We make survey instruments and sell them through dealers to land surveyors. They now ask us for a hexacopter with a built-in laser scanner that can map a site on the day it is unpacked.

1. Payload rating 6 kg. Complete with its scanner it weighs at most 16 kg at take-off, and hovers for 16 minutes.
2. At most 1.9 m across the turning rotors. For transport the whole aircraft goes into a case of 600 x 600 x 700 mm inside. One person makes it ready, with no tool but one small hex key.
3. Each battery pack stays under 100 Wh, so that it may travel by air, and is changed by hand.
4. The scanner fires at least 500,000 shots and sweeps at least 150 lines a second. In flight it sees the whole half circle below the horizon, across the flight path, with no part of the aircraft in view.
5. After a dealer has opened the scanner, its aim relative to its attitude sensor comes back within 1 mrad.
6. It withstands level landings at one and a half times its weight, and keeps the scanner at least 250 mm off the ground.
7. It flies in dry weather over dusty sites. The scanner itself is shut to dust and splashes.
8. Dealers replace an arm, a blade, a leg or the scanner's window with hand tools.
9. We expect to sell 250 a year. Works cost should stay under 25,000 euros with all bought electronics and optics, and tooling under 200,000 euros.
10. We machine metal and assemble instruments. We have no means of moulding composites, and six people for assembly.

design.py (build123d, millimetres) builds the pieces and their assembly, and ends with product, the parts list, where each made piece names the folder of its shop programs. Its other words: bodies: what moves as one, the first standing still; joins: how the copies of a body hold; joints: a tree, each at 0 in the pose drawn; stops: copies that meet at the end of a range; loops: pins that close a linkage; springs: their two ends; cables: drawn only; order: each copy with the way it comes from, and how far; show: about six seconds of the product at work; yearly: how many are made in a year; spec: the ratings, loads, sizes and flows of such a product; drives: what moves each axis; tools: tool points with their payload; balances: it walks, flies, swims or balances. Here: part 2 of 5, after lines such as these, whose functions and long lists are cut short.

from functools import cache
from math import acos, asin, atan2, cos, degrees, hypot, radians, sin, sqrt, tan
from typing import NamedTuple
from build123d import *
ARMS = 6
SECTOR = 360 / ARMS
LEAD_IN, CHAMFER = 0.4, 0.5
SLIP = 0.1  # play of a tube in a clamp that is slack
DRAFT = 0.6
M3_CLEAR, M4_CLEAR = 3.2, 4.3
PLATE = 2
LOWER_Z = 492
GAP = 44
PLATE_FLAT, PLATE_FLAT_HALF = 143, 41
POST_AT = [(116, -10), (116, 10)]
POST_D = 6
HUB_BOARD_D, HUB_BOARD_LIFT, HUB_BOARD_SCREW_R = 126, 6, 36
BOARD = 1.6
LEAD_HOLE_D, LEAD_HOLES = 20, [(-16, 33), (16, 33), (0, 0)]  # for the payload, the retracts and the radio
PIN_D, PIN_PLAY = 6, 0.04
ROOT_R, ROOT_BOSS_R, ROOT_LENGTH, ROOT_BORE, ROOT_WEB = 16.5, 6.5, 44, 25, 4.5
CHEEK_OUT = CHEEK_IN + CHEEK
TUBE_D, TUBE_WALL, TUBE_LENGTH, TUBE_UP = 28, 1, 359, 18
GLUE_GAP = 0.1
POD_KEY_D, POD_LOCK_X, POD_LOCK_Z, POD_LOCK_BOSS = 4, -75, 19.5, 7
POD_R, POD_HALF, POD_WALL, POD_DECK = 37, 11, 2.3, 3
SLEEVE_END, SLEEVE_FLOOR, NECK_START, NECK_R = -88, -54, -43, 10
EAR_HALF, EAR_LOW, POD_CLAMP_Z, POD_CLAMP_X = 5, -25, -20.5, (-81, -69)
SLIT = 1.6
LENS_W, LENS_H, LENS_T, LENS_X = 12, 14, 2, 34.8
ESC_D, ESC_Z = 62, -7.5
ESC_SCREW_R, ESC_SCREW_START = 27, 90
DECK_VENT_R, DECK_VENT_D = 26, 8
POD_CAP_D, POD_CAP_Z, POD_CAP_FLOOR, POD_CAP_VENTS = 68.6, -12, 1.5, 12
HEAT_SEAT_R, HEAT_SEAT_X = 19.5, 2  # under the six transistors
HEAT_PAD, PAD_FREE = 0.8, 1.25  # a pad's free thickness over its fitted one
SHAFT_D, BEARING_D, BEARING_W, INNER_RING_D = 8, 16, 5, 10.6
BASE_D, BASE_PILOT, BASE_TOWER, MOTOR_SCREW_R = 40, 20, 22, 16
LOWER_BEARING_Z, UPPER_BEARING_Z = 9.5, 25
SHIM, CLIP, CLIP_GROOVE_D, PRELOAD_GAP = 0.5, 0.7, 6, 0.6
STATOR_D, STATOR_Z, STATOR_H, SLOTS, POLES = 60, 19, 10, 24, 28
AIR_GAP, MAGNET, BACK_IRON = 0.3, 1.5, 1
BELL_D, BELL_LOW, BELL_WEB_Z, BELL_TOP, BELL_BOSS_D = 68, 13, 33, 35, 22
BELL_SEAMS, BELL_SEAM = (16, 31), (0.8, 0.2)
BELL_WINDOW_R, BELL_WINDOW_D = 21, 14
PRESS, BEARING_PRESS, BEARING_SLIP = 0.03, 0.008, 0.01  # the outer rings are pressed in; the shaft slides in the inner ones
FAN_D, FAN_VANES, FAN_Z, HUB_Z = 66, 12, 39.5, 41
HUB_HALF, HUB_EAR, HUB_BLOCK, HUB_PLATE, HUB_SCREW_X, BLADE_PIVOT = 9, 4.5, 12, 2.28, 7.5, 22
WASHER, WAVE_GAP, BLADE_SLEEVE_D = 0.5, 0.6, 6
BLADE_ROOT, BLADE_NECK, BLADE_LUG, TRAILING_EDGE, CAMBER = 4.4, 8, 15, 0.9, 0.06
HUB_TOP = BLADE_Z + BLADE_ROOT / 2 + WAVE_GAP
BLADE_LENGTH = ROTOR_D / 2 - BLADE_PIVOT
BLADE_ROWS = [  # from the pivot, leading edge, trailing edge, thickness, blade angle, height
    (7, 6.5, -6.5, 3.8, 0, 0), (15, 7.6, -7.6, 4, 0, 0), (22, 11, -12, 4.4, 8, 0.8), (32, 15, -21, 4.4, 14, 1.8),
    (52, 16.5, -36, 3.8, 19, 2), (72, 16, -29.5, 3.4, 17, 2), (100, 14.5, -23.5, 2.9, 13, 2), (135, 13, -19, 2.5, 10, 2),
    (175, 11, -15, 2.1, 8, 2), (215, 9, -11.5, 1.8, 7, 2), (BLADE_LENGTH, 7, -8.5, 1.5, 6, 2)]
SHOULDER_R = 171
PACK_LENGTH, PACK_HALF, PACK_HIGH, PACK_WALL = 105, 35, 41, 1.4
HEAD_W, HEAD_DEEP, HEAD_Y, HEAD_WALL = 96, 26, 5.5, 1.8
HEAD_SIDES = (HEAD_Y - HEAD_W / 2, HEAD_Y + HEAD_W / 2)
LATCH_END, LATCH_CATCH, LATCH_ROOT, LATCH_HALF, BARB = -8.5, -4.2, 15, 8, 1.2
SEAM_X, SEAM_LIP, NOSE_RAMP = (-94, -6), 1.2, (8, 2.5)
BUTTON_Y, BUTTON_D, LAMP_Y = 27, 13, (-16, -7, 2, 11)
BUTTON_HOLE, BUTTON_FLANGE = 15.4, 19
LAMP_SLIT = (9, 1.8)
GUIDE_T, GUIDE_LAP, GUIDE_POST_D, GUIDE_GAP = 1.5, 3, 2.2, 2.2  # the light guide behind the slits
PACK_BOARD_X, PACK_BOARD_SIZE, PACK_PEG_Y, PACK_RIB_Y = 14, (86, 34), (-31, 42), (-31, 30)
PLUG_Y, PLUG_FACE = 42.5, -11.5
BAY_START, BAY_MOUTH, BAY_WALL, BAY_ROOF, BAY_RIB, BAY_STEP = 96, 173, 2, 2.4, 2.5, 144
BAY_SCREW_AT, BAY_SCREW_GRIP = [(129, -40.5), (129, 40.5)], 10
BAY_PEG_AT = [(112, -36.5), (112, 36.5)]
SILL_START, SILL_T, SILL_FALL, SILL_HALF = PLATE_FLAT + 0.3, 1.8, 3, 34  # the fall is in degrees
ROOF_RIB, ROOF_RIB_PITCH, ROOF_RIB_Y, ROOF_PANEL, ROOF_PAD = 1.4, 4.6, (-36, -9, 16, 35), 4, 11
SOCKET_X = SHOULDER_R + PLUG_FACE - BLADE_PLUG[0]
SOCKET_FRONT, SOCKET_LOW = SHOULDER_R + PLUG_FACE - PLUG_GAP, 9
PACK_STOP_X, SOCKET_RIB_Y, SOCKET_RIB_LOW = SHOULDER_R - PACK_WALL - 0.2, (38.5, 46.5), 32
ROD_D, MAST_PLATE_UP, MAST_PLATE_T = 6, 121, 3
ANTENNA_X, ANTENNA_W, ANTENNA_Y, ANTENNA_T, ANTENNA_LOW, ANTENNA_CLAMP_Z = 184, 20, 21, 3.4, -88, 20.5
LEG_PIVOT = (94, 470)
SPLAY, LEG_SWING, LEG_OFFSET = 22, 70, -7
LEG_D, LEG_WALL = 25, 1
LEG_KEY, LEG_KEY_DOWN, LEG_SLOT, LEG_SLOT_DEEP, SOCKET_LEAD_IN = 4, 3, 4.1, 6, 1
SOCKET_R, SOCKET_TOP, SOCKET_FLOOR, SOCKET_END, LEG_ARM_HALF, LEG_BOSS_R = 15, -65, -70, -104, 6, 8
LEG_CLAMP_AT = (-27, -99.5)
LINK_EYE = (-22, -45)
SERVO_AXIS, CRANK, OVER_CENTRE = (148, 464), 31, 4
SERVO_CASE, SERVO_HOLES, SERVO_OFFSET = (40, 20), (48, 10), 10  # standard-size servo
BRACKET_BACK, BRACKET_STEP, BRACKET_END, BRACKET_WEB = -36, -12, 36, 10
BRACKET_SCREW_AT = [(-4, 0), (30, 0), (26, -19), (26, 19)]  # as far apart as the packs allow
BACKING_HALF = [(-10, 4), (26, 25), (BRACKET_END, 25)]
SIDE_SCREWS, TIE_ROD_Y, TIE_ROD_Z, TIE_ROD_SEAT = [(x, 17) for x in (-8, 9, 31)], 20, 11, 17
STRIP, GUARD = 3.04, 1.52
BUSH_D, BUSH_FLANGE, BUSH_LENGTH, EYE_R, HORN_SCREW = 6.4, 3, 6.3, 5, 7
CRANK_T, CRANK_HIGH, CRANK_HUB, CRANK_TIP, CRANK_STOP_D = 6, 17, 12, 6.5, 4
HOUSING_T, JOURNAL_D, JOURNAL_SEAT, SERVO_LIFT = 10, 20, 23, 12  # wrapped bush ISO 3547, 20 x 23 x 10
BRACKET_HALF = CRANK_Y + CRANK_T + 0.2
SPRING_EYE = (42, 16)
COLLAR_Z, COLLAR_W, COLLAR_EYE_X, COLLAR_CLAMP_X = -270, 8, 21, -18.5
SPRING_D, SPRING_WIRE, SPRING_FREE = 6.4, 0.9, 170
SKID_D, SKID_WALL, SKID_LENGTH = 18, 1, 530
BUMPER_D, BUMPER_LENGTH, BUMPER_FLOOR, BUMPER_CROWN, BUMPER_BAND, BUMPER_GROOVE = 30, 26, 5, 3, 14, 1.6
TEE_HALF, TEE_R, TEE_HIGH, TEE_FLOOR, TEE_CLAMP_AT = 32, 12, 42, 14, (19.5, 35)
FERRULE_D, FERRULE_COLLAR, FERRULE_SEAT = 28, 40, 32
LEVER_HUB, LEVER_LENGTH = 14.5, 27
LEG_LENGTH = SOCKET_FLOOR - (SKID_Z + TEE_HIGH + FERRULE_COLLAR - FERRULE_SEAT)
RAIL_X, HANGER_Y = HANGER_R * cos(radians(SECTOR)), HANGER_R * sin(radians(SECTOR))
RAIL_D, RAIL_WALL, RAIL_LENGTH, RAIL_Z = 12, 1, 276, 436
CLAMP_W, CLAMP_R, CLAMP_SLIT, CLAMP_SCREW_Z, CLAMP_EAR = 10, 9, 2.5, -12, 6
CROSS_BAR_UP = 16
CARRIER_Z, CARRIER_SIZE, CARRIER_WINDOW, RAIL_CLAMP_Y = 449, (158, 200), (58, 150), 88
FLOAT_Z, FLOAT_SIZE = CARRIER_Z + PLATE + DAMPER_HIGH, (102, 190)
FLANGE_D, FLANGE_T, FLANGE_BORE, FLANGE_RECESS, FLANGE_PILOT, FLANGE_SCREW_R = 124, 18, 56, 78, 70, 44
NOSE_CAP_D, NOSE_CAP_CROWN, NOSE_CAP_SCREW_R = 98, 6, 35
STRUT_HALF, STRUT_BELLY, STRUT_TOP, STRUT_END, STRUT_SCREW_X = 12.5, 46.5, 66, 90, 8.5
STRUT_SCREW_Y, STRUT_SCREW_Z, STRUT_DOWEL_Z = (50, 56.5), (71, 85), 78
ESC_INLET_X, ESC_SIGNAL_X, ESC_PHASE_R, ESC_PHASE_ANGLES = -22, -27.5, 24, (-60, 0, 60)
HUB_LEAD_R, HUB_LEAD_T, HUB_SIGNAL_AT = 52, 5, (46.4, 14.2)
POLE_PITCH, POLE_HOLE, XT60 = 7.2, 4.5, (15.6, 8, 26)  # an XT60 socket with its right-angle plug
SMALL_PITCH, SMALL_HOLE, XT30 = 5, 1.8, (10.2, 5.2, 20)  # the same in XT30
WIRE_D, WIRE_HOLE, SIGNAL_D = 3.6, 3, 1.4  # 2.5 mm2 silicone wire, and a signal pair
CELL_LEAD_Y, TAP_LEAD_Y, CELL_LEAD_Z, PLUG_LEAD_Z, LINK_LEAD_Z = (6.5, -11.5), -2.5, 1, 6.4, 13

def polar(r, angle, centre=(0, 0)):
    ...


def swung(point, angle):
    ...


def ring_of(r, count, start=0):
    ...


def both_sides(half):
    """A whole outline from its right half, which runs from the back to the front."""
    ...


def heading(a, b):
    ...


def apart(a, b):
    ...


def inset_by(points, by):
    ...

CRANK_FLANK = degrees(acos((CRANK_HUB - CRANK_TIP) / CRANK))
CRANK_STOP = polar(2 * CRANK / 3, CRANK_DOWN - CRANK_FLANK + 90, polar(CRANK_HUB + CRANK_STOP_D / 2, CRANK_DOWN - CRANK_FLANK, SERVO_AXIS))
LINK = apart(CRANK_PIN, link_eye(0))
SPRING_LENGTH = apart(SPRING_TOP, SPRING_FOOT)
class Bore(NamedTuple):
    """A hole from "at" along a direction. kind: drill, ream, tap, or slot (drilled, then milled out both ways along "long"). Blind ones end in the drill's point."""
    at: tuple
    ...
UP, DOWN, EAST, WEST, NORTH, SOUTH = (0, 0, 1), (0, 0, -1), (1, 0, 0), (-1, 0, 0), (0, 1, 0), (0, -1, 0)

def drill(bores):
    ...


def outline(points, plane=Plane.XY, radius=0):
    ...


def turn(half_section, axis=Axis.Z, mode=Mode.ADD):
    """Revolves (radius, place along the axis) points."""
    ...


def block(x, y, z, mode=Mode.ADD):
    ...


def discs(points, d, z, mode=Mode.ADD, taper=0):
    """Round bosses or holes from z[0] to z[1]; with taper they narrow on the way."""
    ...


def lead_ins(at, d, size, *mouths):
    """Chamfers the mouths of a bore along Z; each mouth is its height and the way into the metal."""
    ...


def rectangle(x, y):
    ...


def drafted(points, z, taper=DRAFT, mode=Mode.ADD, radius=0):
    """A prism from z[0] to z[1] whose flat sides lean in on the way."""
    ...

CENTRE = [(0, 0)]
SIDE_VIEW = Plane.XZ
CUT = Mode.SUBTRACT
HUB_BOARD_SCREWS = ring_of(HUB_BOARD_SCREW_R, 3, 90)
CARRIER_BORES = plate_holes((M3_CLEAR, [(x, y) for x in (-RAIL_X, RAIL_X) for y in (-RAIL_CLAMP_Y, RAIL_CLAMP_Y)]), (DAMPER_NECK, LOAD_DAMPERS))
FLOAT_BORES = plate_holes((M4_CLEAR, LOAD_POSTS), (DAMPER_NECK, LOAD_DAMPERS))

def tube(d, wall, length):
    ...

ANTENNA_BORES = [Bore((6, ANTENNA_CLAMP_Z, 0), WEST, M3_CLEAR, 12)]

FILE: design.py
def make_antenna_clip(drilled=True):
    """Z runs along the arm. The blade hangs to one side, out of the raised leg's way."""
    blade = (ANTENNA_Y - ANTENNA_T / 2, ANTENNA_Y + ANTENNA_T / 2)
    with BuildPart() as clip:
        for end in (ANTENNA_W / 2, -ANTENNA_W / 2):
            discs(CENTRE, 2 * ROOT_R, (0, end), taper=1)
            drafted(rectangle((-EAR_HALF, EAR_HALF), (10, ANTENNA_CLAMP_Z + 4)), (0, end))
            drafted([(ROOT_R - 0.3, 2), (blade[1], -30), (blade[1], ANTENNA_LOW), (blade[0], ANTENNA_LOW), (blade[0], -30.4), (14.8, -7), (12, -4)], (0, end))
            drafted([(-8, -13), (ROOT_R, -6), (ANTENNA_Y, -30), (ANTENNA_Y, -46)], (0, end / 8))
        for end in (ANTENNA_W / 2, -ANTENNA_W / 2):
            discs(CENTRE, TUBE_D, (0, end), CUT, -0.8)
            drafted(rectangle((-SLIT / 2, SLIT / 2), (10, 30)), (0, end), -DRAFT, CUT)
        if drilled:
            drill(ANTENNA_BORES)
    return clip.part


# ---------------------------------------------------------------- motor pod

ESC_SCREWS = ring_of(ESC_SCREW_R, 3, ESC_SCREW_START)
MOTOR_SCREWS = ring_of(MOTOR_SCREW_R, 4, 45)
POD_BORES = [Bore((x, EAR_HALF + 1, POD_CLAMP_Z), SOUTH, M3_CLEAR, 2 * EAR_HALF + 2) for x in POD_CLAMP_X]
POD_CEILING = POD_HALF - POD_DECK
LENS_NOTCH = (rectangle((POD_R - POD_WALL - 1.5, POD_R + 1), (-LENS_W / 2 - 0.15, LENS_W / 2 + 0.15)), (-POD_HALF, LENS_H - POD_HALF), DRAFT)


def pod_bore():
    """Half section of the tube's seat and of the lead's way into the cup."""
    return [(0, SLEEVE_END), (TUBE_D / 2 + LEAD_IN, SLEEVE_END), (TUBE_D / 2, SLEEVE_END + LEAD_IN), (TUBE_D / 2, SLEEVE_FLOOR), (TUBE_D / 2 - 1.5, SLEEVE_FLOOR),
            (NECK_R - 2.8, NECK_START - 1.5), (NECK_R - 3.2, 5 - POD_R), (0, 5 - POD_R)]


def make_pod(drilled=True):
    """Cup for the speed controller, with the motor on its deck and a slit sleeve for the arm tube. The lock screw holds it on the tube even if the clamp creeps."""
    inner = POD_R - POD_WALL
    with BuildPart() as pod:
        turn([(0, -POD_HALF), (POD_R - 0.6, -POD_HALF), (POD_R - 0.15, -POD_HALF + 0.6), (POD_R, 0), (POD_R - 0.15, POD_HALF - 1.2), (POD_R - 1.4, POD_HALF), (0, POD_HALF)])
        turn([(0, SLEEVE_END), (ROOT_R - 0.5, SLEEVE_END), (ROOT_R, SLEEVE_END + 0.5), (ROOT_R, SLEEVE_FLOOR + 2), (NECK_R, NECK_START), (NECK_R - 0.5, 6 - POD_R), (0, 6 - POD_R)], Axis.X)
        with BuildPart():
            drafted(rectangle((SLEEVE_END + 2, SLEEVE_FLOOR - 2), (-EAR_HALF - 0.1, EAR_HALF + 0.1)), (-12, EAR_LOW))
            split(bisect_by=Plane((POD_CLAMP_X[1] + 4, 0, EAR_LOW), z_dir=(1, 0, -1)), keep=Keep.BOTTOM)
        discs([(POD_LOCK_X, 0)], POD_LOCK_BOSS, (TUBE_D / 2, POD_LOCK_Z), taper=1)
        discs([(POD_LOCK_X, 0)], 2.3, (POD_LOCK_Z, TUBE_D / 2 - 1), CUT)
        turn([(0, -POD_HALF), (inner, -POD_HALF), (inner - 0.3, POD_CEILING - 1), (inner - 1.3, POD_CEILING), (0, POD_CEILING)], mode=CUT)
        turn(pod_bore(), Axis.X, CUT)
        with BuildSketch(Plane.XY.offset(TUBE_D / 2 - 1.2)):
            with Locations((SLEEVE_FLOOR, 0)):
                SlotCenterToCenter(0.8, POD_KEY_D - 0.25)
        extrude(amount=2)
        drafted(rectangle((SLEEVE_END - 2, SLEEVE_FLOOR - 1), (-SLIT / 2 - 0.1, SLIT / 2 + 0.1)), (EAR_LOW - 1, -10), DRAFT, CUT)
        discs(ESC_SCREWS, 5.4, (POD_CEILING, ESC_Z + BOARD), taper=1)
        discs(ESC_SCREWS, 1.8, (ESC_Z + BOARD, POD_CEILING - 1), CUT, DRAFT)
        discs(CENTRE, BASE_PILOT + 0.1, (POD_CEILING, POD_HALF), CUT)
        discs(MOTOR_SCREWS, M3_CLEAR, (POD_CEILING, POD_HALF), CUT)
        discs(ring_of(DECK_VENT_R, 6), DECK_VENT_D, (POD_CEILING, POD_HALF), CUT)
        drafted(*LENS_NOTCH, CUT)
        if drilled:
            drill(POD_BORES)
    return pod.part


def make_lamp_lens():
    with BuildPart() as lens:
        extrude(outline(rectangle((-LENS_W / 2, LENS_W / 2), (0, LENS_H)), radius=0.5), LENS_T)
    return lens.part


POD_CAP_BORES = [Bore((x, y, ESC_Z), DOWN, 2.4, ESC_Z - POD_CAP_Z) for x, y in ESC_SCREWS]
POD_CAP_VENT_R, POD_CAP_VENT = 26, (8, 3.6)


def heat_seat(z=0):
    with BuildSketch(Plane.XY.offset(z)) as plan:
        Circle(HEAT_SEAT_R)
        split(bisect_by=Plane.YZ.offset(HEAT_SEAT_X))
        fillet(plan.vertices().group_by(Axis.X)[0], 2)
    return plan.sketch


def make_pod_cap():
    """The speed controller's heat sink, and the inlet for the motor's cooling air."""
    floor = POD_CAP_Z + POD_CAP_FLOOR
    with BuildPart() as cap:
        discs(CENTRE, POD_CAP_D, (POD_CAP_Z, floor))
        extrude(heat_seat(floor), ESC_Z - HEAT_PAD - floor)
        discs(ESC_SCREWS, 5.4, (floor, ESC_Z))
        with BuildSketch(Plane.XY.offset(POD_CAP_Z)):
            with PolarLocations(POD_CAP_VENT_R, POD_CAP_VENTS, 180 / POD_CAP_VENTS):
                SlotOverall(*POD_CAP_VENT)
        extrude(amount=POD_CAP_FLOOR, mode=CUT)
        drill(POD_CAP_BORES)
    return cap.part


def make_speed_controller():
    with BuildPart() as board:
        discs(CENTRE, ESC_D, (0, BOARD))
        discs(ESC_SCREWS, 2.4, (0, BOARD), CUT)
        discs([(ESC_INLET_X, s * POLE_PITCH / 2) for s in (-1, 1)] + [polar(ESC_PHASE_R, angle) for angle in ESC_PHASE_ANGLES], WIRE_HOLE, (0, BOARD), CUT)
    return board.part


def make_distribution_board():
    with BuildPart() as board:
        discs(CENTRE, HUB_BOARD_D, (0, BOARD))
        discs(HUB_BOARD_SCREWS, M3_CLEAR, (0, BOARD), CUT)
        discs([swung((HUB_LEAD_R + r * POLE_PITCH / 2, t * HUB_LEAD_T), k * SECTOR) for k in range(ARMS) for r in (-1, 1) for t in (-1, 1)], POLE_HOLE, (0, BOARD), CUT)
        discs([polar(s * SMALL_PITCH / 2, 0, LEAD_HOLES[0]) for s in (-1, 1)], SMALL_HOLE, (0, BOARD), CUT)
    return board.part


# ---------------------------------------------------------------- motor and propeller

BASE_FLANGE_TOP = POD_HALF + 5
BASE_BORES = [Bore((x, y, BASE_FLANGE_TOP), DOWN, 3, BASE_FLANGE_TOP - POD_HALF, "tap") for x, y in MOTOR_SCREWS]
TOWER_TOP = UPPER_BEARING_Z + BEARING_W


def make_motor_base():
    seat, tower, shoulder, c = (BEARING_D - BEARING_PRESS) / 2, (BASE_TOWER - 0.04) / 2, BEARING_D / 2 - 1.2, 0.3
    with BuildPart() as base:
        turn([(seat + c, LOWER_BEARING_Z), (BASE_PILOT / 2 - c, LOWER_BEARING_Z), (BASE_PILOT / 2, LOWER_BEARING_Z + c), (BASE_PILOT / 2, POD_HALF), (BASE_D / 2, POD_HALF),
              (BASE_D / 2, BASE_FLANGE_TOP), (tower + 1.5, BASE_FLANGE_TOP), (tower + 1.5, STATOR_Z), (tower, STATOR_Z), (tower, TOWER_TOP - c), (tower - c, TOWER_TOP),
              (seat + c, TOWER_TOP), (seat, TOWER_TOP - c), (seat, UPPER_BEARING_Z), (shoulder, UPPER_BEARING_Z),
              (shoulder, LOWER_BEARING_Z + BEARING_W), (seat, LOWER_BEARING_Z + BEARING_W), (seat, LOWER_BEARING_Z + c)])
        drill(BASE_BORES)
    return base.part


CLIP_Z = LOWER_BEARING_Z - SHIM - CLIP
SHAFT_COLLAR_Z, SHAFT_TOP = TOWER_TOP + PRELOAD_GAP, HUB_Z + 4


def make_motor_shaft(stock=0):
    """The bearings' journal and the bell's seat are ground. A wave washer under the collar preloads both bearings; thrust goes through the clip."""
    r, seat, collar, end = (SHAFT_D - BEARING_SLIP) / 2 + stock, (SHAFT_D + PRESS) / 2 + stock, INNER_RING_D / 2 - 0.2, CLIP_Z - 1.6
    pilot = SHAFT_D / 2 - 0.03
    with BuildPart() as shaft:
        turn([(0, end), (r - LEAD_IN, end), (r, end + LEAD_IN), (r, CLIP_Z - 0.1), (CLIP_GROOVE_D / 2, CLIP_Z - 0.1), (CLIP_GROOVE_D / 2, CLIP_Z + CLIP), (r, CLIP_Z + CLIP),
              (r, SHAFT_COLLAR_Z), (collar, SHAFT_COLLAR_Z), (collar, BELL_WEB_Z), (seat, BELL_WEB_Z), (seat, HUB_Z - 0.5), (pilot, HUB_Z),
              (pilot, SHAFT_TOP - LEAD_IN), (pilot - LEAD_IN, SHAFT_TOP), (0, SHAFT_TOP)])
    return shaft.part


def magnet_ring_d(stator_d):
    return stator_d + 2 * (AIR_GAP + MAGNET + BACK_IRON)


HUB_SCREWS = [(-HUB_SCREW_X, 0), (HUB_SCREW_X, 0)]
BELL_BORES = [*[Bore((x, y, HUB_Z), DOWN, 3, HUB_Z - BELL_WEB_Z, "tap") for x, y in HUB_SCREWS],
              *[Bore((x, y, BELL_TOP), DOWN, BELL_WINDOW_D, BELL_TOP - BELL_WEB_Z) for x, y in ring_of(BELL_WINDOW_R, 6, 30)]]


def make_motor_bell():
    r, seat, ring_top, c = BELL_D / 2, (magnet_ring_d(STATOR_D) + GLUE_GAP) / 2, STATOR_Z + STATOR_H + 1, 0.3
    with BuildPart() as bell:
        turn([(seat + c, BELL_LOW), (r, BELL_LOW), (r, BELL_TOP - 1), (r - 1, BELL_TOP), (BELL_BOSS_D / 2, BELL_TOP), (BELL_BOSS_D / 2, HUB_Z - c), (BELL_BOSS_D / 2 - c, HUB_Z),
              (SHAFT_D / 2, HUB_Z), (SHAFT_D / 2, BELL_WEB_Z), (seat - 1.2, BELL_WEB_Z), (seat - 1.2, ring_top), (seat, ring_top), (seat, BELL_LOW + c)])
        for z in BELL_SEAMS:
            turn(rectangle((r - BELL_SEAM[1], r), (z, z + BELL_SEAM[0])), mode=CUT)
        drill(BELL_BORES)
    return bell.part


def make_rotor_fan():
    """Its vanes throw out the air that rises through the windings. It lies round the bell's boss, so the hub is screwed down on metal."""
    bore, top = (BELL_BOSS_D + GLUE_GAP) / 2, HUB_Z - 0.1
    with BuildPart() as fan:
        turn([(bore, FAN_Z), (FAN_D / 2, FAN_Z), (FAN_D / 2 - 0.1, top - 0.6), (FAN_D / 2 - 0.7, top), (bore, top)])
        for k in range(FAN_VANES):
            drafted([swung(p, k * 360 / FAN_VANES) for p in rectangle((19, FAN_D / 2 - 0.5), (-0.6, 0.6))], (FAN_Z, BELL_TOP), 1)
    return fan.part


BLADE_PIVOTS = [(BLADE_PIVOT, 0), (-BLADE_PIVOT, 0)]
HUB_BORES = [Bore((0, 0, HUB_TOP), DOWN, SHAFT_D, HUB_TOP - HUB_Z, "ream"), *[Bore((x, y, HUB_TOP), DOWN, M3_CLEAR, HUB_TOP - HUB_Z) for x, y in HUB_SCREWS],
             *[Bore((x, y, HUB_Z + HUB_EAR), DOWN, 4, HUB_EAR, "tap") for x, y in BLADE_PIVOTS]]


def make_hub_base():
    with BuildPart() as hub:
        with BuildSketch(Plane.XY.offset(HUB_Z)):
            SlotCenterToCenter(2 * BLADE_PIVOT, 2 * HUB_HALF)
        extrude(amount=HUB_EAR)
        block((-HUB_BLOCK, HUB_BLOCK), (-HUB_HALF, HUB_HALF), (HUB_Z, HUB_TOP))
        drill(HUB_BORES)
    return hub.part


def make_hub_plate():
    with BuildPart() as plate:
        with BuildSketch():
            SlotCenterToCenter(2 * BLADE_PIVOT, 2 * HUB_HALF - 2)
            Circle(HUB_HALF + 1)
            with Locations(*[(s * (HUB_SCREW_X + BLADE_PIVOT - 1) / 2, 0) for s in (-1, 1)]):
                SlotOverall(8, 4, rotation=90, mode=CUT)
        extrude(amount=HUB_PLATE)
        discs(HUB_SCREWS, M3_CLEAR, (0, HUB_PLATE), CUT)
        discs(BLADE_PIVOTS, M4_CLEAR, (0, HUB_PLATE), CUT)
    return plate.part


def make_blade_sleeve():
    """The blade swings on it, and its screw is tightened on it; the wave spring alone sets the friction."""
    with BuildPart() as sleeve:
        tube(BLADE_SLEEVE_D - PIN_PLAY, (BLADE_SLEEVE_D - PIN_PLAY - 4.1) / 2, WASHER + BLADE_ROOT + WAVE_GAP)
    return sleeve.part


def aerofoil(x):
    """The blade's cambered section at x from its pivot."""
    a, b = next((a, b) for a, b in zip(BLADE_ROWS, BLADE_ROWS[1:]) if x <= b[0] + 1e-6)
    lead, trail, thick, angle, high = (u + (v - u) * (x - a[0]) / (b[0] - a[0]) for u, v in zip(a[1:], b[1:]))
    camber, points = min(angle / 6, 1) * CAMBER * (lead - trail), []
    for k in range(-8, 9):
        t = 1 - cos(radians(k * 90 / 8))
        half = (thick - TRAILING_EDGE * 0.58) / 2 * 2.6 * sqrt(t) * (1 - t) + TRAILING_EDGE / 2 * sqrt(t)
        y, z = swung((lead + (trail - lead) * t, camber * (4 * t * (1 - t) - 0.6) + (half if k > 0 else -half)), angle)
        points.append((x, y, z + high))
    return Face(Wire([Edge.make_spline(points, parameters=list(range(17))), Edge.make_line(points[-1], points[0])]))


@cache
def make_blade_ccw():
    """Zero is the pivot; the leading edge is at +Y."""
    start, stations = BLADE_ROWS[0][0], 30
    with BuildPart() as blade:
        loft([aerofoil(start + (BLADE_LENGTH - start) * k / stations) for k in range(stations + 1)])
        with BuildSketch():
            Circle(BLADE_NECK)
            Rectangle(BLADE_LUG, 2 * BLADE_NECK, align=(Align.MIN, Align.CENTER))
        extrude(amount=BLADE_ROOT / 2, both=True)
        discs(CENTRE, BLADE_SLEEVE_D + 0.2, (-BLADE_ROOT / 2, BLADE_ROOT / 2), CUT)
    return blade.part


def make_blade_cw():
    with BuildPart() as blade:
        add(mirror(make_blade_ccw(), Plane.XZ, mode=Mode.PRIVATE))
    return blade.part


# ---------------------------------------------------------------- battery packs and bays

LIP = (HEAD_SIDES[0] - 0.7, HEAD_SIDES[1] + 0.7)
WALL_IN, WALL_OUT = PACK_HALF + 0.5, PACK_HALF + 0.5 + BAY_WALL
BAY_PLAN = [(BAY_START, -WALL_OUT), (148, -WALL_OUT), (160, LIP[0] - 3.2), (BAY_MOUTH, LIP[0] - 3.2),
            (BAY_MOUTH, LIP[1] + 3.2), (158, LIP[1] + 3.2), (154, 52.5), (BAY_STEP, 52.5), (BAY_STEP, WALL_OUT), (BAY_START, WALL_OUT)]
BAY_CATCH, SOCKET_SIDE = SHOULDER_R + LATCH_CATCH + 0.4, 50.4
BAY_ROOM = [(BAY_START - 6, -WALL_IN), (148.6, -WALL_IN), (160.6, LIP[0] - 1.2), (BAY_CATCH, LIP[0] - 1.2), (BAY_CATCH, LIP[0]), (BAY_MOUTH + 6, LIP[0]),
            (BAY_MOUTH + 6, LIP[1]), (BAY_CATCH, LIP[1]), (BAY_CATCH, LIP[1] + 1.2), (159, LIP[1] + 1.2), (155, SOCKET_SIDE),
            (BAY_STEP + BAY_WALL, SOCKET_SIDE), (BAY_STEP + BAY_WALL, WALL_IN), (BAY_START - 6, WALL_IN)]
BAY_BOSS_D = 7.6
BAY_LEAD_NOTCH = (rectangle((BAY_STEP - 2, BAY_STEP + 4), (PLUG_Y - 1.5, PLUG_Y + 6.5)), (0, 32), 1)
SILL_PLAN = [(SILL_START, -WALL_OUT), (BAY_STEP + BAY_WALL, -WALL_OUT), (BAY_STEP + BAY_WALL, -SILL_HALF), (BAY_CATCH, -SILL_HALF), (BAY_CATCH, LIP[0] - 3.2), (BAY_MOUTH, LIP[0] - 3.2),
             (BAY_MOUTH, LIP[1] + 3.2), (BAY_CATCH, LIP[1] + 3.2), (BAY_CATCH, SILL_HALF), (BAY_STEP + BAY_WALL, SILL_HALF), (BAY_STEP + BAY_WALL, WALL_OUT), (SILL_START, WALL_OUT)]
SILL_TOP = Plane((SILL_START, 0, 0), z_dir=(tan(radians(SILL_FALL)), 0, 1))
ROOF_START = PLATE_FLAT + 0.6
ROOF_PLAN = [(ROOF_START, 0.7 - WALL_OUT), (148, 0.7 - WALL_OUT), (160, LIP[0] - 2.4), (BAY_MOUTH - 0.7, LIP[0] - 2.4),
             (BAY_MOUTH - 0.7, LIP[1] + 2.4), (158.5, LIP[1] + 2.4), (154.5, 51.7), (150.5, 51.7),
             (BAY_STEP + 0.7, 41.5), (BAY_STEP + 0.7, WALL_OUT - 0.7), (ROOF_START, WALL_OUT - 0.7)]


def bay_mouth():
    """The way over the sill and between the lips; it widens outward on all four sides."""
    lean = tan(radians(DRAFT))
    with BuildPart() as mouth:
        for start, sides, flare in ((SILL_START - 0.2, (-WALL_IN, WALL_IN), DRAFT), (BAY_CATCH - 0.6, LIP, 3)):
            with BuildPart():
                block((start, BAY_MOUTH + 30), (sides[0] - 5, sides[1] + 5), (-10, GAP))
                for y, s in zip(sides, (-1, 1)):
                    split(bisect_by=Plane((start, y, 0), z_dir=(-tan(radians(flare)), s, lean)), keep=Keep.BOTTOM)
        split(bisect_by=SILL_TOP)
        split(bisect_by=Plane((SILL_START - 0.2, 0, GAP - BAY_ROOF), z_dir=(-lean, 0, 1)), keep=Keep.BOTTOM)
    return mouth.part


def roof_pockets():
    """What the ribs and the pad over the socket leave of the roof's field, with a plain panel between the ribs."""
    up, first, across = (GAP, GAP + BAY_RIB), ROOF_START + ROOF_RIB_PITCH, (LIP[0] - 5, LIP[1] + 5)
    with BuildPart() as pockets:
        drafted(inset_by(ROOF_PLAN, ROOF_RIB), up[::-1], 1)
        for k in range(ROOF_PANEL + 1):
            for y in [across] if k in (0, ROOF_PANEL) else [(across[0], ROOF_RIB_Y[1]), (ROOF_RIB_Y[2], across[1])]:
                drafted(rectangle((first + k * ROOF_RIB_PITCH, first + k * ROOF_RIB_PITCH + ROOF_RIB), y), up, 1, CUT)
        for y in ROOF_RIB_Y:
            drafted(rectangle((ROOF_START, BAY_MOUTH), (y - ROOF_RIB / 2, y + ROOF_RIB / 2)), up, 1, CUT)
        drafted(rectangle((first, first + ROOF_PAD - 0.3), (PLUG_Y - ROOF_PAD / 2, PLUG_Y + ROOF_PAD / 2)), up, 1, CUT)
    return pockets.part


def bay_stops():
    """The pack's shoulder meets the end of one guide wall and of two ribs under the roof, before its plug can bottom.
    The ribs' other ends, the step and the side wall make a tapered pocket, into which the socket's screw draws the socket."""
    roof, lean = GAP - BAY_ROOF, tan(radians(DRAFT))
    with BuildPart() as stops:
        start, end, outer = BAY_STEP + BAY_WALL, PACK_STOP_X + 1, -WALL_OUT - 1.1
        drafted([*[(x, (roof - x + SILL_START - 0.6) * lean - WALL_IN) for x in (end, start)], (start, -WALL_IN - 1), (start + 6, outer), (end, outer)], (roof, 0))
        for y in SOCKET_RIB_Y:
            drafted(rectangle((SOCKET_FRONT - (roof - SOCKET_LOW) * lean, PACK_STOP_X + 1), (y - BAY_WALL / 2, y + BAY_WALL / 2)), (roof, SOCKET_RIB_LOW))
        split(bisect_by=Plane.YZ.offset(PACK_STOP_X), keep=Keep.BOTTOM)
    return stops.part


def make_bay():
    """Two guide walls between the plates, and a ribbed mouth whose lips hold the pack's latches. Its sill ramps the pack up onto the lower plate."""
    roof = GAP - BAY_ROOF
    with BuildPart() as bay:
        drafted(BAY_PLAN, (0, GAP))
        discs(BAY_SCREW_AT, BAY_BOSS_D, (0, GAP), taper=DRAFT)
        for x, y in BAY_SCREW_AT:
            drafted(rectangle((x - 3.4, x + 3.4), (0.85 * y, y + 0.5 * y / abs(y))), (0, GAP))
        drafted(BAY_ROOM, (0, roof), mode=CUT)
        block((BAY_START - 6, PLATE_FLAT - 3), (0.5 - WALL_IN, WALL_IN - 0.5), (roof, GAP), CUT)
        discs(BAY_SCREW_AT, 4, (0, GAP - BAY_SCREW_GRIP), CUT, DRAFT)
        discs(BAY_SCREW_AT, 2.3, (GAP - BAY_SCREW_GRIP, GAP), CUT)
        discs(BAY_PEG_AT, 1.8, (0, 0.2 - PLATE), taper=2)
        drafted(*BAY_LEAD_NOTCH, CUT)
        with BuildPart():
            drafted(SILL_PLAN, (0, -2 * PLATE))
            split(bisect_by=SILL_TOP.offset(-SILL_T))
        add(bay_mouth(), mode=CUT)
        add(bay_stops())
        drafted(ROOF_PLAN, (GAP, GAP + BAY_RIB), 1)
        add(roof_pockets(), mode=CUT)
        discs([(SOCKET_X, PLUG_Y)], 5.4, (GAP + BAY_RIB, GAP), CUT, 1)
        discs([(SOCKET_X, PLUG_Y)], 2.7, (roof, GAP), CUT)
    return bay.part


SHELL_FLANGE = (HEAD_SIDES[0] + 3.2, HEAD_SIDES[1] - 3.2)
SHELL_NOTCHES = [(rectangle((-4, 2), (-14, 14)), (0, 4), 1), (rectangle((-4, 2), (PLUG_Y - 4.15, PLUG_Y + 4.15)), (0, 6.05), 1)]  # for the cells' leads and the plug


def shell_tray(inset, top, mode):
    """The nose is ramped, so that the pack finds its way in."""
    ramp = Plane((-PACK_LENGTH, 0, PACK_HIGH / 2 - NOSE_RAMP[1]), z_dir=(-NOSE_RAMP[1], 0, NOSE_RAMP[0]))
    with BuildPart() as tray:
        with BuildSketch() as plan:
            with Locations((-PACK_LENGTH / 2, 0)):
                Rectangle(PACK_LENGTH - 2 * inset, 2 * (PACK_HALF - inset))
            fillet(plan.vertices().group_by(Axis.X)[0], 10 - inset)
        extrude(amount=top, taper=DRAFT)
        split(bisect_by=ramp.offset(-inset), keep=Keep.BOTTOM)
    add(tray.part, mode=mode)


@cache
def shell_half():
    """Half of the case round the cells; its end wall guards the monitor board, which lies on its two ribs while the leads are soldered."""
    high = PACK_HIGH / 2
    with BuildPart() as shell:
        shell_tray(0, high, Mode.ADD)
        drafted(rectangle((-PACK_WALL - 0.2, 0), SHELL_FLANGE), (0, high))
        for y in PACK_RIB_Y:
            drafted(rectangle((-1, PACK_BOARD_X), (y - 0.8, y + 0.8)), (0, 8))
        shell_tray(PACK_WALL, high - PACK_WALL, CUT)
        for corners in ([(-94, -26), (-94, 26), (-46, 26)], [(-86, -26), (-38, 26), (-14, 26), (-14, -26)]):
            extrude(outline(corners, Plane.XY.offset(high), 2), -0.25, mode=CUT)
        for notch in SHELL_NOTCHES:
            drafted(*notch, CUT)
    return shell.part


def make_pack_upper_shell():
    with BuildPart() as shell:
        add(shell_half())
        for s in (1, -1):
            drafted(rectangle((SEAM_X[0] - 0.1, SEAM_X[1] + 0.1), (s * (PACK_HALF - 2), s * (PACK_HALF - PACK_WALL / 2))), (0, SEAM_LIP + 0.1), mode=CUT)
    return shell.part


def make_pack_lower_shell():
    """Its two lips locate the upper shell for welding."""
    with BuildPart() as shell:
        add(mirror(shell_half(), Plane.XY, mode=Mode.PRIVATE))
        for s in (1, -1):
            drafted(rectangle(SEAM_X, (s * (PACK_HALF - PACK_WALL), s * (PACK_HALF - PACK_WALL / 2))), (0, SEAM_LIP))
    return shell.part


CAP_RIM = -(PACK_HIGH / 2 - HEAD_WALL) * tan(radians(DRAFT))
SWITCH_HIGH, SWITCH_GAP = 5, 0.45
HEAD_FACE = HEAD_DEEP - HEAD_WALL


def pack_head(inset=0, mode=Mode.ADD):
    half = PACK_HIGH / 2 - inset
    drafted(rectangle((HEAD_SIDES[0] + inset, HEAD_SIDES[1] - inset), (-half, half)), (LATCH_END, HEAD_DEEP - inset), mode=mode, radius=4 - inset)

def make_pack_cap():
    """Z is radial. Latch tongues in both ends, a hole for the button, four lamp slits, and two pegs that hold the board down."""
    face, board_top = HEAD_FACE, PACK_BOARD_X + BOARD
    with BuildPart() as cap:
        pack_head()
        chamfer(cap.edges().group_by(Axis.Z)[-1], 2)
        pack_head(HEAD_WALL, CUT)
        for s in (1, -1):
            extrude(outline([(s * (LATCH_HALF - 0.3), LATCH_END), (s * LATCH_HALF, LATCH_ROOT), (s * (LATCH_HALF + 1.2), LATCH_ROOT), (s * (LATCH_HALF + 1.5), CAP_RIM),
                             (s * PACK_HIGH, CAP_RIM), (s * PACK_HIGH, LATCH_END)], Plane.YZ), HEAD_W, both=True, mode=CUT)
        for side, s in zip(HEAD_SIDES, (-1, 1)):
            extrude(outline([(side - s, LATCH_END), (side + s * 0.05, LATCH_END), (side + s * BARB, LATCH_CATCH - 0.8), (side + s * BARB, LATCH_CATCH), (side - s, LATCH_CATCH)], SIDE_VIEW), LATCH_HALF - 2, both=True)
            for y in (-13, -5, 0, 5, 13):
                drafted(rectangle((side - 1, side + 1), (y - 1.3, y + 1.3)), (HEAD_DEEP, 10), mode=CUT)
        with BuildSketch(Plane.XY.offset(face)):
            with Locations((BUTTON_Y, 0)):
                Circle(BUTTON_HOLE / 2)
            with Locations(*[(y, 0) for y in LAMP_Y]):
                SlotOverall(*LAMP_SLIT, rotation=90)
        extrude(amount=HEAD_WALL, mode=CUT)
        discs([(y, 0) for y in PACK_PEG_Y], 3.8, (face, board_top), taper=1)
        discs([(y, 0) for y in PACK_PEG_Y], 2.2, (board_top, PACK_BOARD_X + 0.2), taper=8)
    return cap.part


def make_light_guide():
    """Its four bars fill the lamp slits, and its plate is bonded round them behind the cap's face; a post reaches down to each lamp. Zero is the plate's front."""
    half, reach = LAMP_SLIT[0] / 2 + GUIDE_LAP, HEAD_FACE - PACK_BOARD_X - BOARD - GUIDE_GAP
    with BuildPart() as guide:
        drafted(rectangle((LAMP_Y[0] - GUIDE_LAP - 1, LAMP_Y[-1] + GUIDE_LAP + 1), (-half, half)), (0, -GUIDE_T), 1, radius=1.5)
        with BuildSketch():
            with Locations(*[(y, 0) for y in LAMP_Y]):
                SlotOverall(*[size - GLUE_GAP for size in LAMP_SLIT], rotation=90)
        extrude(amount=HEAD_WALL, taper=1)
        discs([(y, 0) for y in LAMP_Y], GUIDE_POST_D, (-GUIDE_T, -reach), taper=1)
    return guide.part


def make_pack_button():
    """A rubber key on a thin web; its flange lies behind the cap's face, its stem over the switch."""
    key, web, flange = BUTTON_D / 2, BUTTON_HOLE / 2, BUTTON_FLANGE / 2
    tip = PACK_BOARD_X + BOARD + SWITCH_HIGH + SWITCH_GAP - HEAD_FACE
    with BuildPart() as key_pad:
        turn([(0, tip), (1.8, tip), (2, 0), (key - 0.2, 0), (web - 0.1, -1), (flange, -1), (flange, 0), (web - 0.2, 0),
              (key, 0.6), (key, HEAD_WALL - 0.3), (key - 0.3, HEAD_WALL), (0, HEAD_WALL)])
    return key_pad.part


def make_pack_board():
    with BuildPart() as board:
        with BuildSketch():
            with Locations((HEAD_Y, 0)):
                Rectangle(*PACK_BOARD_SIZE)
        extrude(amount=BOARD)
        discs([(y, 0) for y in PACK_PEG_Y], 2.4, (0, BOARD), CUT)
        discs([(y, CELL_LEAD_Z) for y in CELL_LEAD_Y] + [(PLUG_Y, s * PLUG_LEAD_Z) for s in (-1, 1)], WIRE_HOLE, (0, BOARD), CUT)
    return board.part


# ---------------------------------------------------------------- landing gear

BRACKET_TOP = LOWER_Z - LEG_PIVOT[1]
BRACKET_BORES = [
    Bore((0, CHEEK_OUT, 0), SOUTH, PIN_D, 2 * CHEEK_OUT, "ream"),
    *[Bore((x, y, BRACKET_TOP), DOWN, 4, BRACKET_WEB, "tap") for x, y in BRACKET_SCREW_AT],
    *[Bore((BRACKET_BACK, s * TIE_ROD_Y, TIE_ROD_Z), EAST, RAIL_D + GLUE_GAP, TIE_ROD_SEAT, blind=True) for s in (1, -1)],
    *[Bore((x, s * BRACKET_HALF, z), (0, -s, 0), 4, 8, "tap", True) for x, z in SIDE_SCREWS for s in (1, -1)],
    Bore((SPRING_EYE[0], 1.5, SPRING_EYE[1] + 1), SOUTH, 2.5, 3)]


def mirrored_plan(half, z, round_at):
    """A plan that is the same on both sides of X, with the cutter's radius at the corners that round_at counts out."""
    with BuildSketch(Plane.XY.offset(z)) as plan:
        Polygon(*[(x, -y) for x, y in half], *half[::-1], align=None)
        fillet([v for v in plan.vertices() if any(apart((v.X, abs(v.Y)), half[k]) < 0.01 for k in round_at)], 3.3)
    return plan.sketch


def make_retract_bracket():
    """Zero is the leg's pivot. Blocks for the tie rods, fork for the leg, web for the crank housing, tongue for the spring."""
    web, slot, notch = BRACKET_TOP - BRACKET_WEB, SOCKET_R + 0.2, TIE_ROD_Y - 9
    back = [(BRACKET_STEP - 4, notch), (BRACKET_BACK, notch), (BRACKET_BACK, BRACKET_HALF)]
    fork = [(BRACKET_STEP, BRACKET_HALF), (BRACKET_STEP, CHEEK_OUT), (LEG_BOSS_R, CHEEK_OUT), (LEG_BOSS_R, slot), (BRACKET_STEP, slot)]
    with BuildPart() as bracket:
        extrude(mirrored_plan(back + [(BRACKET_END, BRACKET_HALF), (BRACKET_END, 1.5), (SPRING_EYE[0] + 3, 1.5)], web, (0, 4)), BRACKET_WEB, UP)
        extrude(mirrored_plan(back + fork, 2, (0, 4, 7)), web - 2, UP)
        for s in (1, -1):
            block((-LEG_BOSS_R, LEG_BOSS_R), (s * slot, s * CHEEK_OUT), (-LEG_BOSS_R, 2))
            for x in ((-9, 9), (13.5, 26.5)):
                extrude(outline(rectangle(x, (s * 5, s * 14)), Plane.XY.offset(web), 3.3), BRACKET_WEB, mode=CUT)
        drill(BRACKET_BORES)
    return bracket.part


def make_backing_plate():
    """Lies on the lower plate between two bays, so that the laminate is clamped flat between it and the retract bracket.
    A landing with drift (35 N m) pulls the furthest of the four screws with 390 N. Zero is over the leg's pivot."""
    with BuildPart() as plate:
        extrude(outline(BACKING_HALF + [(x, -y) for x, y in BACKING_HALF[::-1]], radius=2), STRIP)
        discs(BRACKET_SCREW_AT, M4_CLEAR, (0, STRIP), CUT)
        discs([(r - LEG_PIVOT[0], t) for r, t in POST_AT], POST_D + 0.6, (0, STRIP), CUT)
    return plate.part


TIE_ROD_LENGTH = 2 * (LEG_PIVOT[0] + BRACKET_BACK + TIE_ROD_SEAT)


def make_tie_rod():
    with BuildPart() as rod:
        tube(RAIL_D, RAIL_WALL, TIE_ROD_LENGTH)
    return rod.part


def from_leg_pivot(point):
    return point[0] - LEG_PIVOT[0], point[1] - LEG_PIVOT[1]


CRANK_AXIS = from_leg_pivot(SERVO_AXIS)
SERVO_EARS = [(a * SERVO_HOLES[0] / 2 - SERVO_OFFSET, b * SERVO_HOLES[1] / 2) for a in (-1, 1) for b in (-1, 1)]
SIDE_OUTLINE = [(-14, BRACKET_TOP), (-14, 12), (6, 12), (15, 3), (15, -16), (44, -22), (64, -22), (73, -16), (73, 6), (50, BRACKET_TOP)]
HOUSING_BORES = [*[Bore((x, y, HOUSING_T), DOWN, M4_CLEAR, HOUSING_T) for x, y in SIDE_SCREWS],
                 *[Bore((CRANK_AXIS[0] + x, CRANK_AXIS[1] + y, HOUSING_T), DOWN, 3, HOUSING_T, "tap") for x, y in SERVO_EARS],
                 Bore((*from_leg_pivot(CRANK_STOP), HOUSING_T), DOWN, CRANK_STOP_D - 0.02, HOUSING_T, "ream")]


def make_crank_housing():
    """Carries the crank's bush, its stop pin and the servo. All holes go through, so it serves both legs."""
    with BuildPart() as housing:
        extrude(outline(SIDE_OUTLINE, radius=4), HOUSING_T)
        discs([CRANK_AXIS], JOURNAL_SEAT, (0, HOUSING_T), CUT)
        lead_ins(CRANK_AXIS, JOURNAL_SEAT, CHAMFER, (0, UP), (HOUSING_T, DOWN))
        drill(HOUSING_BORES)
    return housing.part


def make_guard_plate():
    """Covers the linkage from the front; the horn's screws are reached through its hole."""
    with BuildPart() as guard:
        extrude(outline(SIDE_OUTLINE, radius=4), GUARD)
        discs([CRANK_AXIS], JOURNAL_D, (0, GUARD), CUT)
        discs(SIDE_SCREWS, M4_CLEAR, (0, GUARD), CUT)
    return guard.part


HORN_SCREWS = [(0, -HORN_SCREW), (0, HORN_SCREW)]
CRANK_BORES = [Bore((CRANK, 0, CRANK_HIGH - CRANK_T), UP, 4, CRANK_T, "tap"), Bore((0, 0, 0), UP, 5.2, CRANK_HIGH), *[Bore((x, y, 0), UP, 2.7, CRANK_HIGH) for x, y in HORN_SCREWS]]
LINK_BORES = [Bore((x, 0, STRIP), DOWN, BUSH_D, STRIP, "ream") for x in (0, LINK)]


def make_crank():
    """Zero is the end of the journal, which the servo's horn is screwed to."""
    with BuildPart() as crank:
        discs(CENTRE, JOURNAL_D - 0.06, (0, CRANK_HIGH))
        with BuildSketch(Plane.XY.offset(CRANK_HIGH - CRANK_T)):
            Polygon(polar(CRANK_HUB, -CRANK_FLANK), polar(CRANK_TIP, -CRANK_FLANK, (CRANK, 0)), polar(CRANK_TIP, CRANK_FLANK, (CRANK, 0)), polar(CRANK_HUB, CRANK_FLANK), align=None)
            Circle(CRANK_HUB)
            with Locations((CRANK, 0)):
                Circle(CRANK_TIP)
        extrude(amount=CRANK_T)
        drill(CRANK_BORES)
    return crank.part


def make_link(drilled=True):
    with BuildPart() as link:
        with BuildSketch():
            with Locations((LINK / 2, 0)):
                SlotCenterToCenter(LINK, 2 * CRANK_TIP)
        extrude(amount=STRIP)
        if drilled:
            drill(LINK_BORES)
    return link.part


def make_link_bush():
    r, bore = (BUSH_D - 0.05) / 2, 4.1 / 2
    with BuildPart() as bush:
        turn([(bore, 0), (EYE_R, 0), (EYE_R, BUSH_FLANGE), (r, BUSH_FLANGE), (r, BUSH_LENGTH - 0.2), (r - 0.2, BUSH_LENGTH), (bore, BUSH_LENGTH)])
    return bush.part


SOCKET_BORES = [Bore((0, SOCKET_R, 0), SOUTH, PIN_D, 2 * SOCKET_R, "ream"),
                *[Bore((LINK_EYE[0], s * SOCKET_R, LINK_EYE[1]), (0, -s, 0), 4, 7, "tap", True) for s in (1, -1)],
                Bore((LEG_CLAMP_AT[0], -LEG_ARM_HALF, LEG_CLAMP_AT[1]), NORTH, M3_CLEAR, LEG_ARM_HALF),
                Bore((LEG_CLAMP_AT[0], LEG_ARM_HALF, LEG_CLAMP_AT[1]), SOUTH, 3, LEG_ARM_HALF, "tap"),
                Bore((LEG_OFFSET, SOCKET_R, SOCKET_FLOOR - LEG_KEY_DOWN), SOUTH, LEG_KEY - 0.02, 2 * SOCKET_R, "ream")]
SAW_D, SAW_AT = 50, (LEG_OFFSET - SOCKET_R - 17, SOCKET_END + 8)


def socket_section():
    with BuildSketch() as section:
        with Locations((LEG_OFFSET, 0)):
            Circle(SOCKET_R)
            Rectangle(LEG_OFFSET - LEG_CLAMP_AT[0] + 4, 2 * LEG_ARM_HALF, align=(Align.MAX, Align.CENTER))
        fillet([v for v in section.vertices() if abs(apart((v.X, v.Y), (LEG_OFFSET, 0)) - SOCKET_R) < 0.01 and v.X < LEG_OFFSET], 5)
    return section.sketch


def make_leg_socket():
    """The hinged upper end of a leg: arm, bosses for the pivot and the link, and the slit socket that the tube pulls out of. A cross pin squares the skid."""
    inboard = LEG_OFFSET - SOCKET_R
    lean = heading((0, 0), LINK_EYE) - degrees(acos((LEG_BOSS_R - EYE_R) / hypot(*LINK_EYE)))
    with BuildPart() as socket:
        with BuildSketch(SIDE_VIEW):
            Polygon((LEG_BOSS_R, 0), polar(LEG_BOSS_R, lean), polar(EYE_R, lean, LINK_EYE), polar(EYE_R, 200, LINK_EYE), (inboard - 0.5, SOCKET_TOP), (LEG_BOSS_R, SOCKET_TOP), align=None)
            Circle(LEG_BOSS_R)
            with Locations((-5, -38)):
                SlotCenterToCenter(18, 11, rotation=80, mode=CUT)
        extrude(amount=LEG_ARM_HALF, both=True)
        with BuildSketch(SIDE_VIEW):
            Circle(LEG_BOSS_R)
            with Locations(LINK_EYE):
                Circle(EYE_R)
        extrude(amount=SOCKET_R, both=True)
        chamfer([e for e in socket.edges().filter_by(GeomType.CIRCLE) if abs(e.arc_center.Y) > SOCKET_R - 0.01 and e.radius > EYE_R + 0.01], CHAMFER)
        extrude(Plane.XY.offset(SOCKET_END) * socket_section(), SOCKET_TOP - SOCKET_END)
        with BuildSketch(SIDE_VIEW):
            with Locations((inboard - 0.5, 2 * LEG_CLAMP_AT[1] - SOCKET_END)):
                RectangleRounded(30, SOCKET_TOP - SOCKET_END - 2, 5, align=(Align.MAX, Align.MIN))
        extrude(amount=SOCKET_R, both=True, mode=CUT)
        discs([(LEG_OFFSET, 0)], LEG_D + SLIP, (SOCKET_END, SOCKET_FLOOR), CUT)
        lead_ins((LEG_OFFSET, 0), LEG_D + SLIP, SOCKET_LEAD_IN, (SOCKET_END, UP))
        with Locations(Plane((SAW_AT[0], 0, SAW_AT[1]), z_dir=NORTH)):
            Cylinder(SAW_D / 2, SLIT, mode=CUT)
        drill(SOCKET_BORES)
    return socket.part


LEG_SAW_Z = LEG_LENGTH - LEG_SLOT_DEEP + sqrt(SAW_D ** 2 - LEG_D ** 2) / 2


def make_leg_tube(slotted=True):
    """The slot in its upper end goes over the socket's cross pin."""
    with BuildPart() as leg:
        tube(LEG_D, LEG_WALL, LEG_LENGTH)
        if slotted:
            with Locations(Plane((0, 0, LEG_SAW_Z), x_dir=UP, z_dir=EAST)):
                Cylinder(SAW_D / 2, LEG_SLOT, mode=CUT)
    return leg.part


def clamp_bores(at, half, way):
    """A clearance hole in the near ear and a thread in the far one."""
    near, far = (tuple(a + s * half * w for a, w in zip(at, way)) for s in (-1, 1))
    return [Bore(near, way, M3_CLEAR, half), Bore(far, tuple(-w for w in way), 3, half, "tap")]


COLLAR_BORES = clamp_bores((COLLAR_CLAMP_X, 0, 0), CLAMP_EAR, NORTH) + [Bore((COLLAR_EYE_X, 1.5, -1), SOUTH, 2.5, 3)]


def make_spring_collar():
    with BuildPart() as collar:
        with BuildSketch() as plan:
            Circle(SOCKET_R)
            Rectangle(4 - COLLAR_CLAMP_X, 2 * CLAMP_EAR, align=(Align.MAX, Align.CENTER))
            Rectangle(COLLAR_EYE_X + 3, 3, align=(Align.MIN, Align.CENTER))
            fillet([v for v in plan.vertices() if abs(hypot(v.X, v.Y) - SOCKET_R) < 0.01], 1.7)
            Circle((LEG_D + SLIP) / 2, mode=CUT)
            Rectangle(30, CLAMP_SLIT, align=(Align.MAX, Align.CENTER), mode=CUT)
        extrude(amount=COLLAR_W / 2, both=True)
        lead_ins((0, 0), LEG_D + SLIP, CHAMFER, (-COLLAR_W / 2, UP), (COLLAR_W / 2, DOWN))
        drill(COLLAR_BORES)
    return collar.part


def make_leg_spring():
    with BuildPart() as spring:
        tube(SPRING_D, SPRING_WIRE, SPRING_LENGTH)
    return spring.part


SPIGOT_END = TEE_FLOOR + 1 - TEE_HIGH


def make_leg_ferrule(slotted=True):
    """Bonded on the leg tube, with its slot square to the tube's; its spigot is keyed and clamped in the tee. Zero is the shoulder."""
    r, spigot, seat, floor = FERRULE_D / 2, LEG_D / 2, (LEG_D + GLUE_GAP) / 2, FERRULE_COLLAR - FERRULE_SEAT
    end = SPIGOT_END
    with BuildPart() as ferrule:
        turn([(10, end), (spigot - 0.6, end), (spigot, end + 0.6), (spigot, 0), (r, 0), (r, FERRULE_COLLAR - 0.5), (r - 0.5, FERRULE_COLLAR),
              (seat + LEAD_IN, FERRULE_COLLAR), (seat, FERRULE_COLLAR - LEAD_IN), (seat, floor), (10, floor)])
        if slotted:
            block((-r, r), (-LEG_SLOT / 2, LEG_SLOT / 2), (end, end + LEG_SLOT_DEEP), CUT)
    return ferrule.part


TEE_BORES = [Bore((*TEE_CLAMP_AT, EAR_HALF), DOWN, M3_CLEAR, 2 * EAR_HALF)]


def tee_room(top=TEE_HIGH):
    """The ferrule's seat and the clamp's slit, both open up the leg. Two keys stand in the seat."""
    key_top = TEE_HIGH + SPIGOT_END + LEG_SLOT_DEEP - 0.5
    key = [(LEG_KEY / 2 + 0.07, 0), (LEG_KEY / 2 - 0.1, key_top - 1), (LEG_KEY / 2 - 1, key_top)]
    with BuildPart() as room:
        revolve(outline([(0, 0), (SKID_D / 2 - 2, 0), (LEG_D / 2 - 1.5, TEE_FLOOR), (LEG_D / 2, TEE_FLOOR), (LEG_D / 2, top), (0, top)]), Axis.Y)
        with BuildPart(mode=CUT):
            extrude(outline(both_sides(key)), LEG_D, both=True)
            revolve(outline([(0, 0), (9.2, 0), (9.6, key_top), (0, key_top)]), Axis.Y, mode=CUT)
        slit = [(TEE_FLOOR + 4, SLIT / 2 - 0.3), (TEE_HIGH, SLIT / 2), (top + 1, SLIT / 2)]
        extrude(outline(slit + [(y, -z) for y, z in slit[::-1]], Plane.YZ), TEE_CLAMP_AT[0] + 6)
    return room.part


def make_skid_tee():
    """X runs along the skid, Y up the leg."""
    r, seat = LEG_D / 2 + 3, (SKID_D + GLUE_GAP) / 2
    with BuildPart() as tee:
        half = [(0, TEE_HALF), (TEE_R + 0.4, TEE_HALF), (TEE_R + 1, TEE_HALF - 0.6), (TEE_R + 1, TEE_HALF - 7), (TEE_R, TEE_HALF - 8)]
        turn(half + [(a, -b) for a, b in half[::-1]], Axis.X)
        revolve(outline([(0, 0), (TEE_R - 1, 0), (r, TEE_FLOOR), (r, TEE_HIGH - 0.6), (r - 0.6, TEE_HIGH), (0, TEE_HIGH)]), Axis.Y)
        for end in (EAR_HALF, -EAR_HALF):
            drafted(rectangle((10, TEE_CLAMP_AT[0] + 4.5), (TEE_CLAMP_AT[1] - 5, TEE_CLAMP_AT[1] + 5)), (0, end), 1)
        turn([(0, -TEE_HALF), (seat, -TEE_HALF), (seat, TEE_HALF), (0, TEE_HALF)], Axis.X, CUT)
        add(tee_room(), mode=CUT)
        drill(TEE_BORES)
    return tee.part


LEVER_BORES = [Bore((0, 0, LEVER_HUB), DOWN, 3, LEVER_HUB, "tap")]


def make_tee_lever():
    """A lever nut on the tee's clamp screw; the hub is tall so that the paddle passes the socket."""
    with BuildPart() as lever:
        discs(CENTRE, 7, (0, LEVER_HUB))
        with BuildSketch(Plane.XY.offset(LEVER_HUB)):
            with Locations((LEVER_LENGTH / 2 - 3, 0)):
                SlotCenterToCenter(LEVER_LENGTH - 6, 12)
        extrude(amount=-3)
        drill(LEVER_BORES)
    return lever.part


def make_skid():
    with BuildPart() as skid:
        tube(SKID_D, SKID_WALL, SKID_LENGTH)
    return skid.part


def make_skid_bumper():
    """A barrel with two grooves round it."""
    r, seat, top = BUMPER_D / 2, SKID_D / 2 - 0.15, BUMPER_LENGTH - BUMPER_FLOOR
    end, groove_r = r - BUMPER_CROWN, r - BUMPER_CROWN * (BUMPER_BAND / BUMPER_LENGTH) ** 2
    with BuildPart() as bumper:
        with BuildSketch(Plane.XZ):
            with BuildLine():
                Polyline((end, -BUMPER_FLOOR), (0, -BUMPER_FLOOR), (0, 0), (seat, 0), (seat, top - 1), (seat + 1, top), (end, top))
                SagittaArc((end, top), (end, -BUMPER_FLOOR), BUMPER_CROWN)
            make_face()
            with Locations(*[(groove_r, top - (BUMPER_LENGTH + s * BUMPER_BAND) / 2) for s in (-1, 1)]):
                Circle(BUMPER_GROOVE / 2, mode=CUT)
        revolve(axis=Axis.Z)
    return bumper.part


# ---------------------------------------------------------------- payload mount

def rail_eye(top):
    """A slit eye for a rail, with a stem that rises to top. Z runs along the rail."""
    with BuildSketch() as plan:
        Circle(CLAMP_R)
        Rectangle(CLAMP_W, top, align=(Align.CENTER, Align.MIN))
        Rectangle(2 * CLAMP_EAR, 3.5 - CLAMP_SCREW_Z, align=(Align.CENTER, Align.MAX))
        fillet([v for v in plan.vertices() if abs(hypot(v.X, v.Y) - CLAMP_R) < 0.01], 1.7)
        Circle((RAIL_D + SLIP) / 2, mode=CUT)
        Rectangle(CLAMP_SLIT, 30, align=(Align.CENTER, Align.MAX), mode=CUT)
    extrude(plan.sketch, CLAMP_W / 2, both=True)
    lead_ins((0, 0), RAIL_D + SLIP, CHAMFER, (-CLAMP_W / 2, UP), (CLAMP_W / 2, DOWN))


HANGER_TOP, RAIL_CLAMP_TOP = LOWER_Z - RAIL_Z, CARRIER_Z - RAIL_Z
EYE_BORES = clamp_bores((0, CLAMP_SCREW_Z, 0), CLAMP_EAR, WEST)
HANGER_BORES = EYE_BORES + [Bore((0, HANGER_TOP, 0), SOUTH, 4, 9, "tap", True), Bore((CLAMP_W / 2, CROSS_BAR_UP, 0), WEST, ROD_D + GLUE_GAP, CLAMP_W)]
RAIL_CLAMP_BORES = EYE_BORES + [Bore((0, RAIL_CLAMP_TOP, 0), SOUTH, 3, RAIL_CLAMP_TOP - RAIL_D / 2 + 0.3, "tap")]


def make_rail_hanger():
    with BuildPart() as hanger:
        rail_eye(HANGER_TOP)
        drill(HANGER_BORES)
    return hanger.part


def make_rail_clamp():
    with BuildPart() as clamp:
        rail_eye(RAIL_CLAMP_TOP)
        drill(RAIL_CLAMP_BORES)
    return clamp.part


def make_rail():
    with BuildPart() as rail:
        tube(RAIL_D, RAIL_WALL, RAIL_LENGTH)
    return rail.part


CROSS_BAR_LENGTH = 2 * RAIL_X + CLAMP_W


def make_cross_bar():
    with BuildPart() as bar:
        tube(ROD_D, 1, CROSS_BAR_LENGTH)
    return bar.part


def make_carrier_plate():
    with BuildPart() as plate:
        with BuildSketch():
            RectangleRounded(*CARRIER_SIZE, 6)
            RectangleRounded(*CARRIER_WINDOW, 6, mode=CUT)
        extrude(amount=PLATE)
        drill(CARRIER_BORES)
    return plate.part


def make_float_plate():
    with BuildPart() as plate:
        with BuildSketch():
            RectangleRounded(*FLOAT_SIZE, 8)
        extrude(amount=PLATE)
        drill(FLOAT_BORES)
    return plate.part


# ---------------------------------------------------------------- scanner

FLANGE_SCREWS = ring_of(FLANGE_SCREW_R, 4, 45)
NOSE_CAP_SCREWS = ring_of(NOSE_CAP_SCREW_R, 3)
STRUT_SCREWS = [(s * STRUT_SCREW_X, y) for s in (-1, 1) for y in STRUT_SCREW_Y]
TONGUE_SCREWS = [(s * STRUT_SCREW_X, z) for s in (-1, 1) for z in STRUT_SCREW_Z]
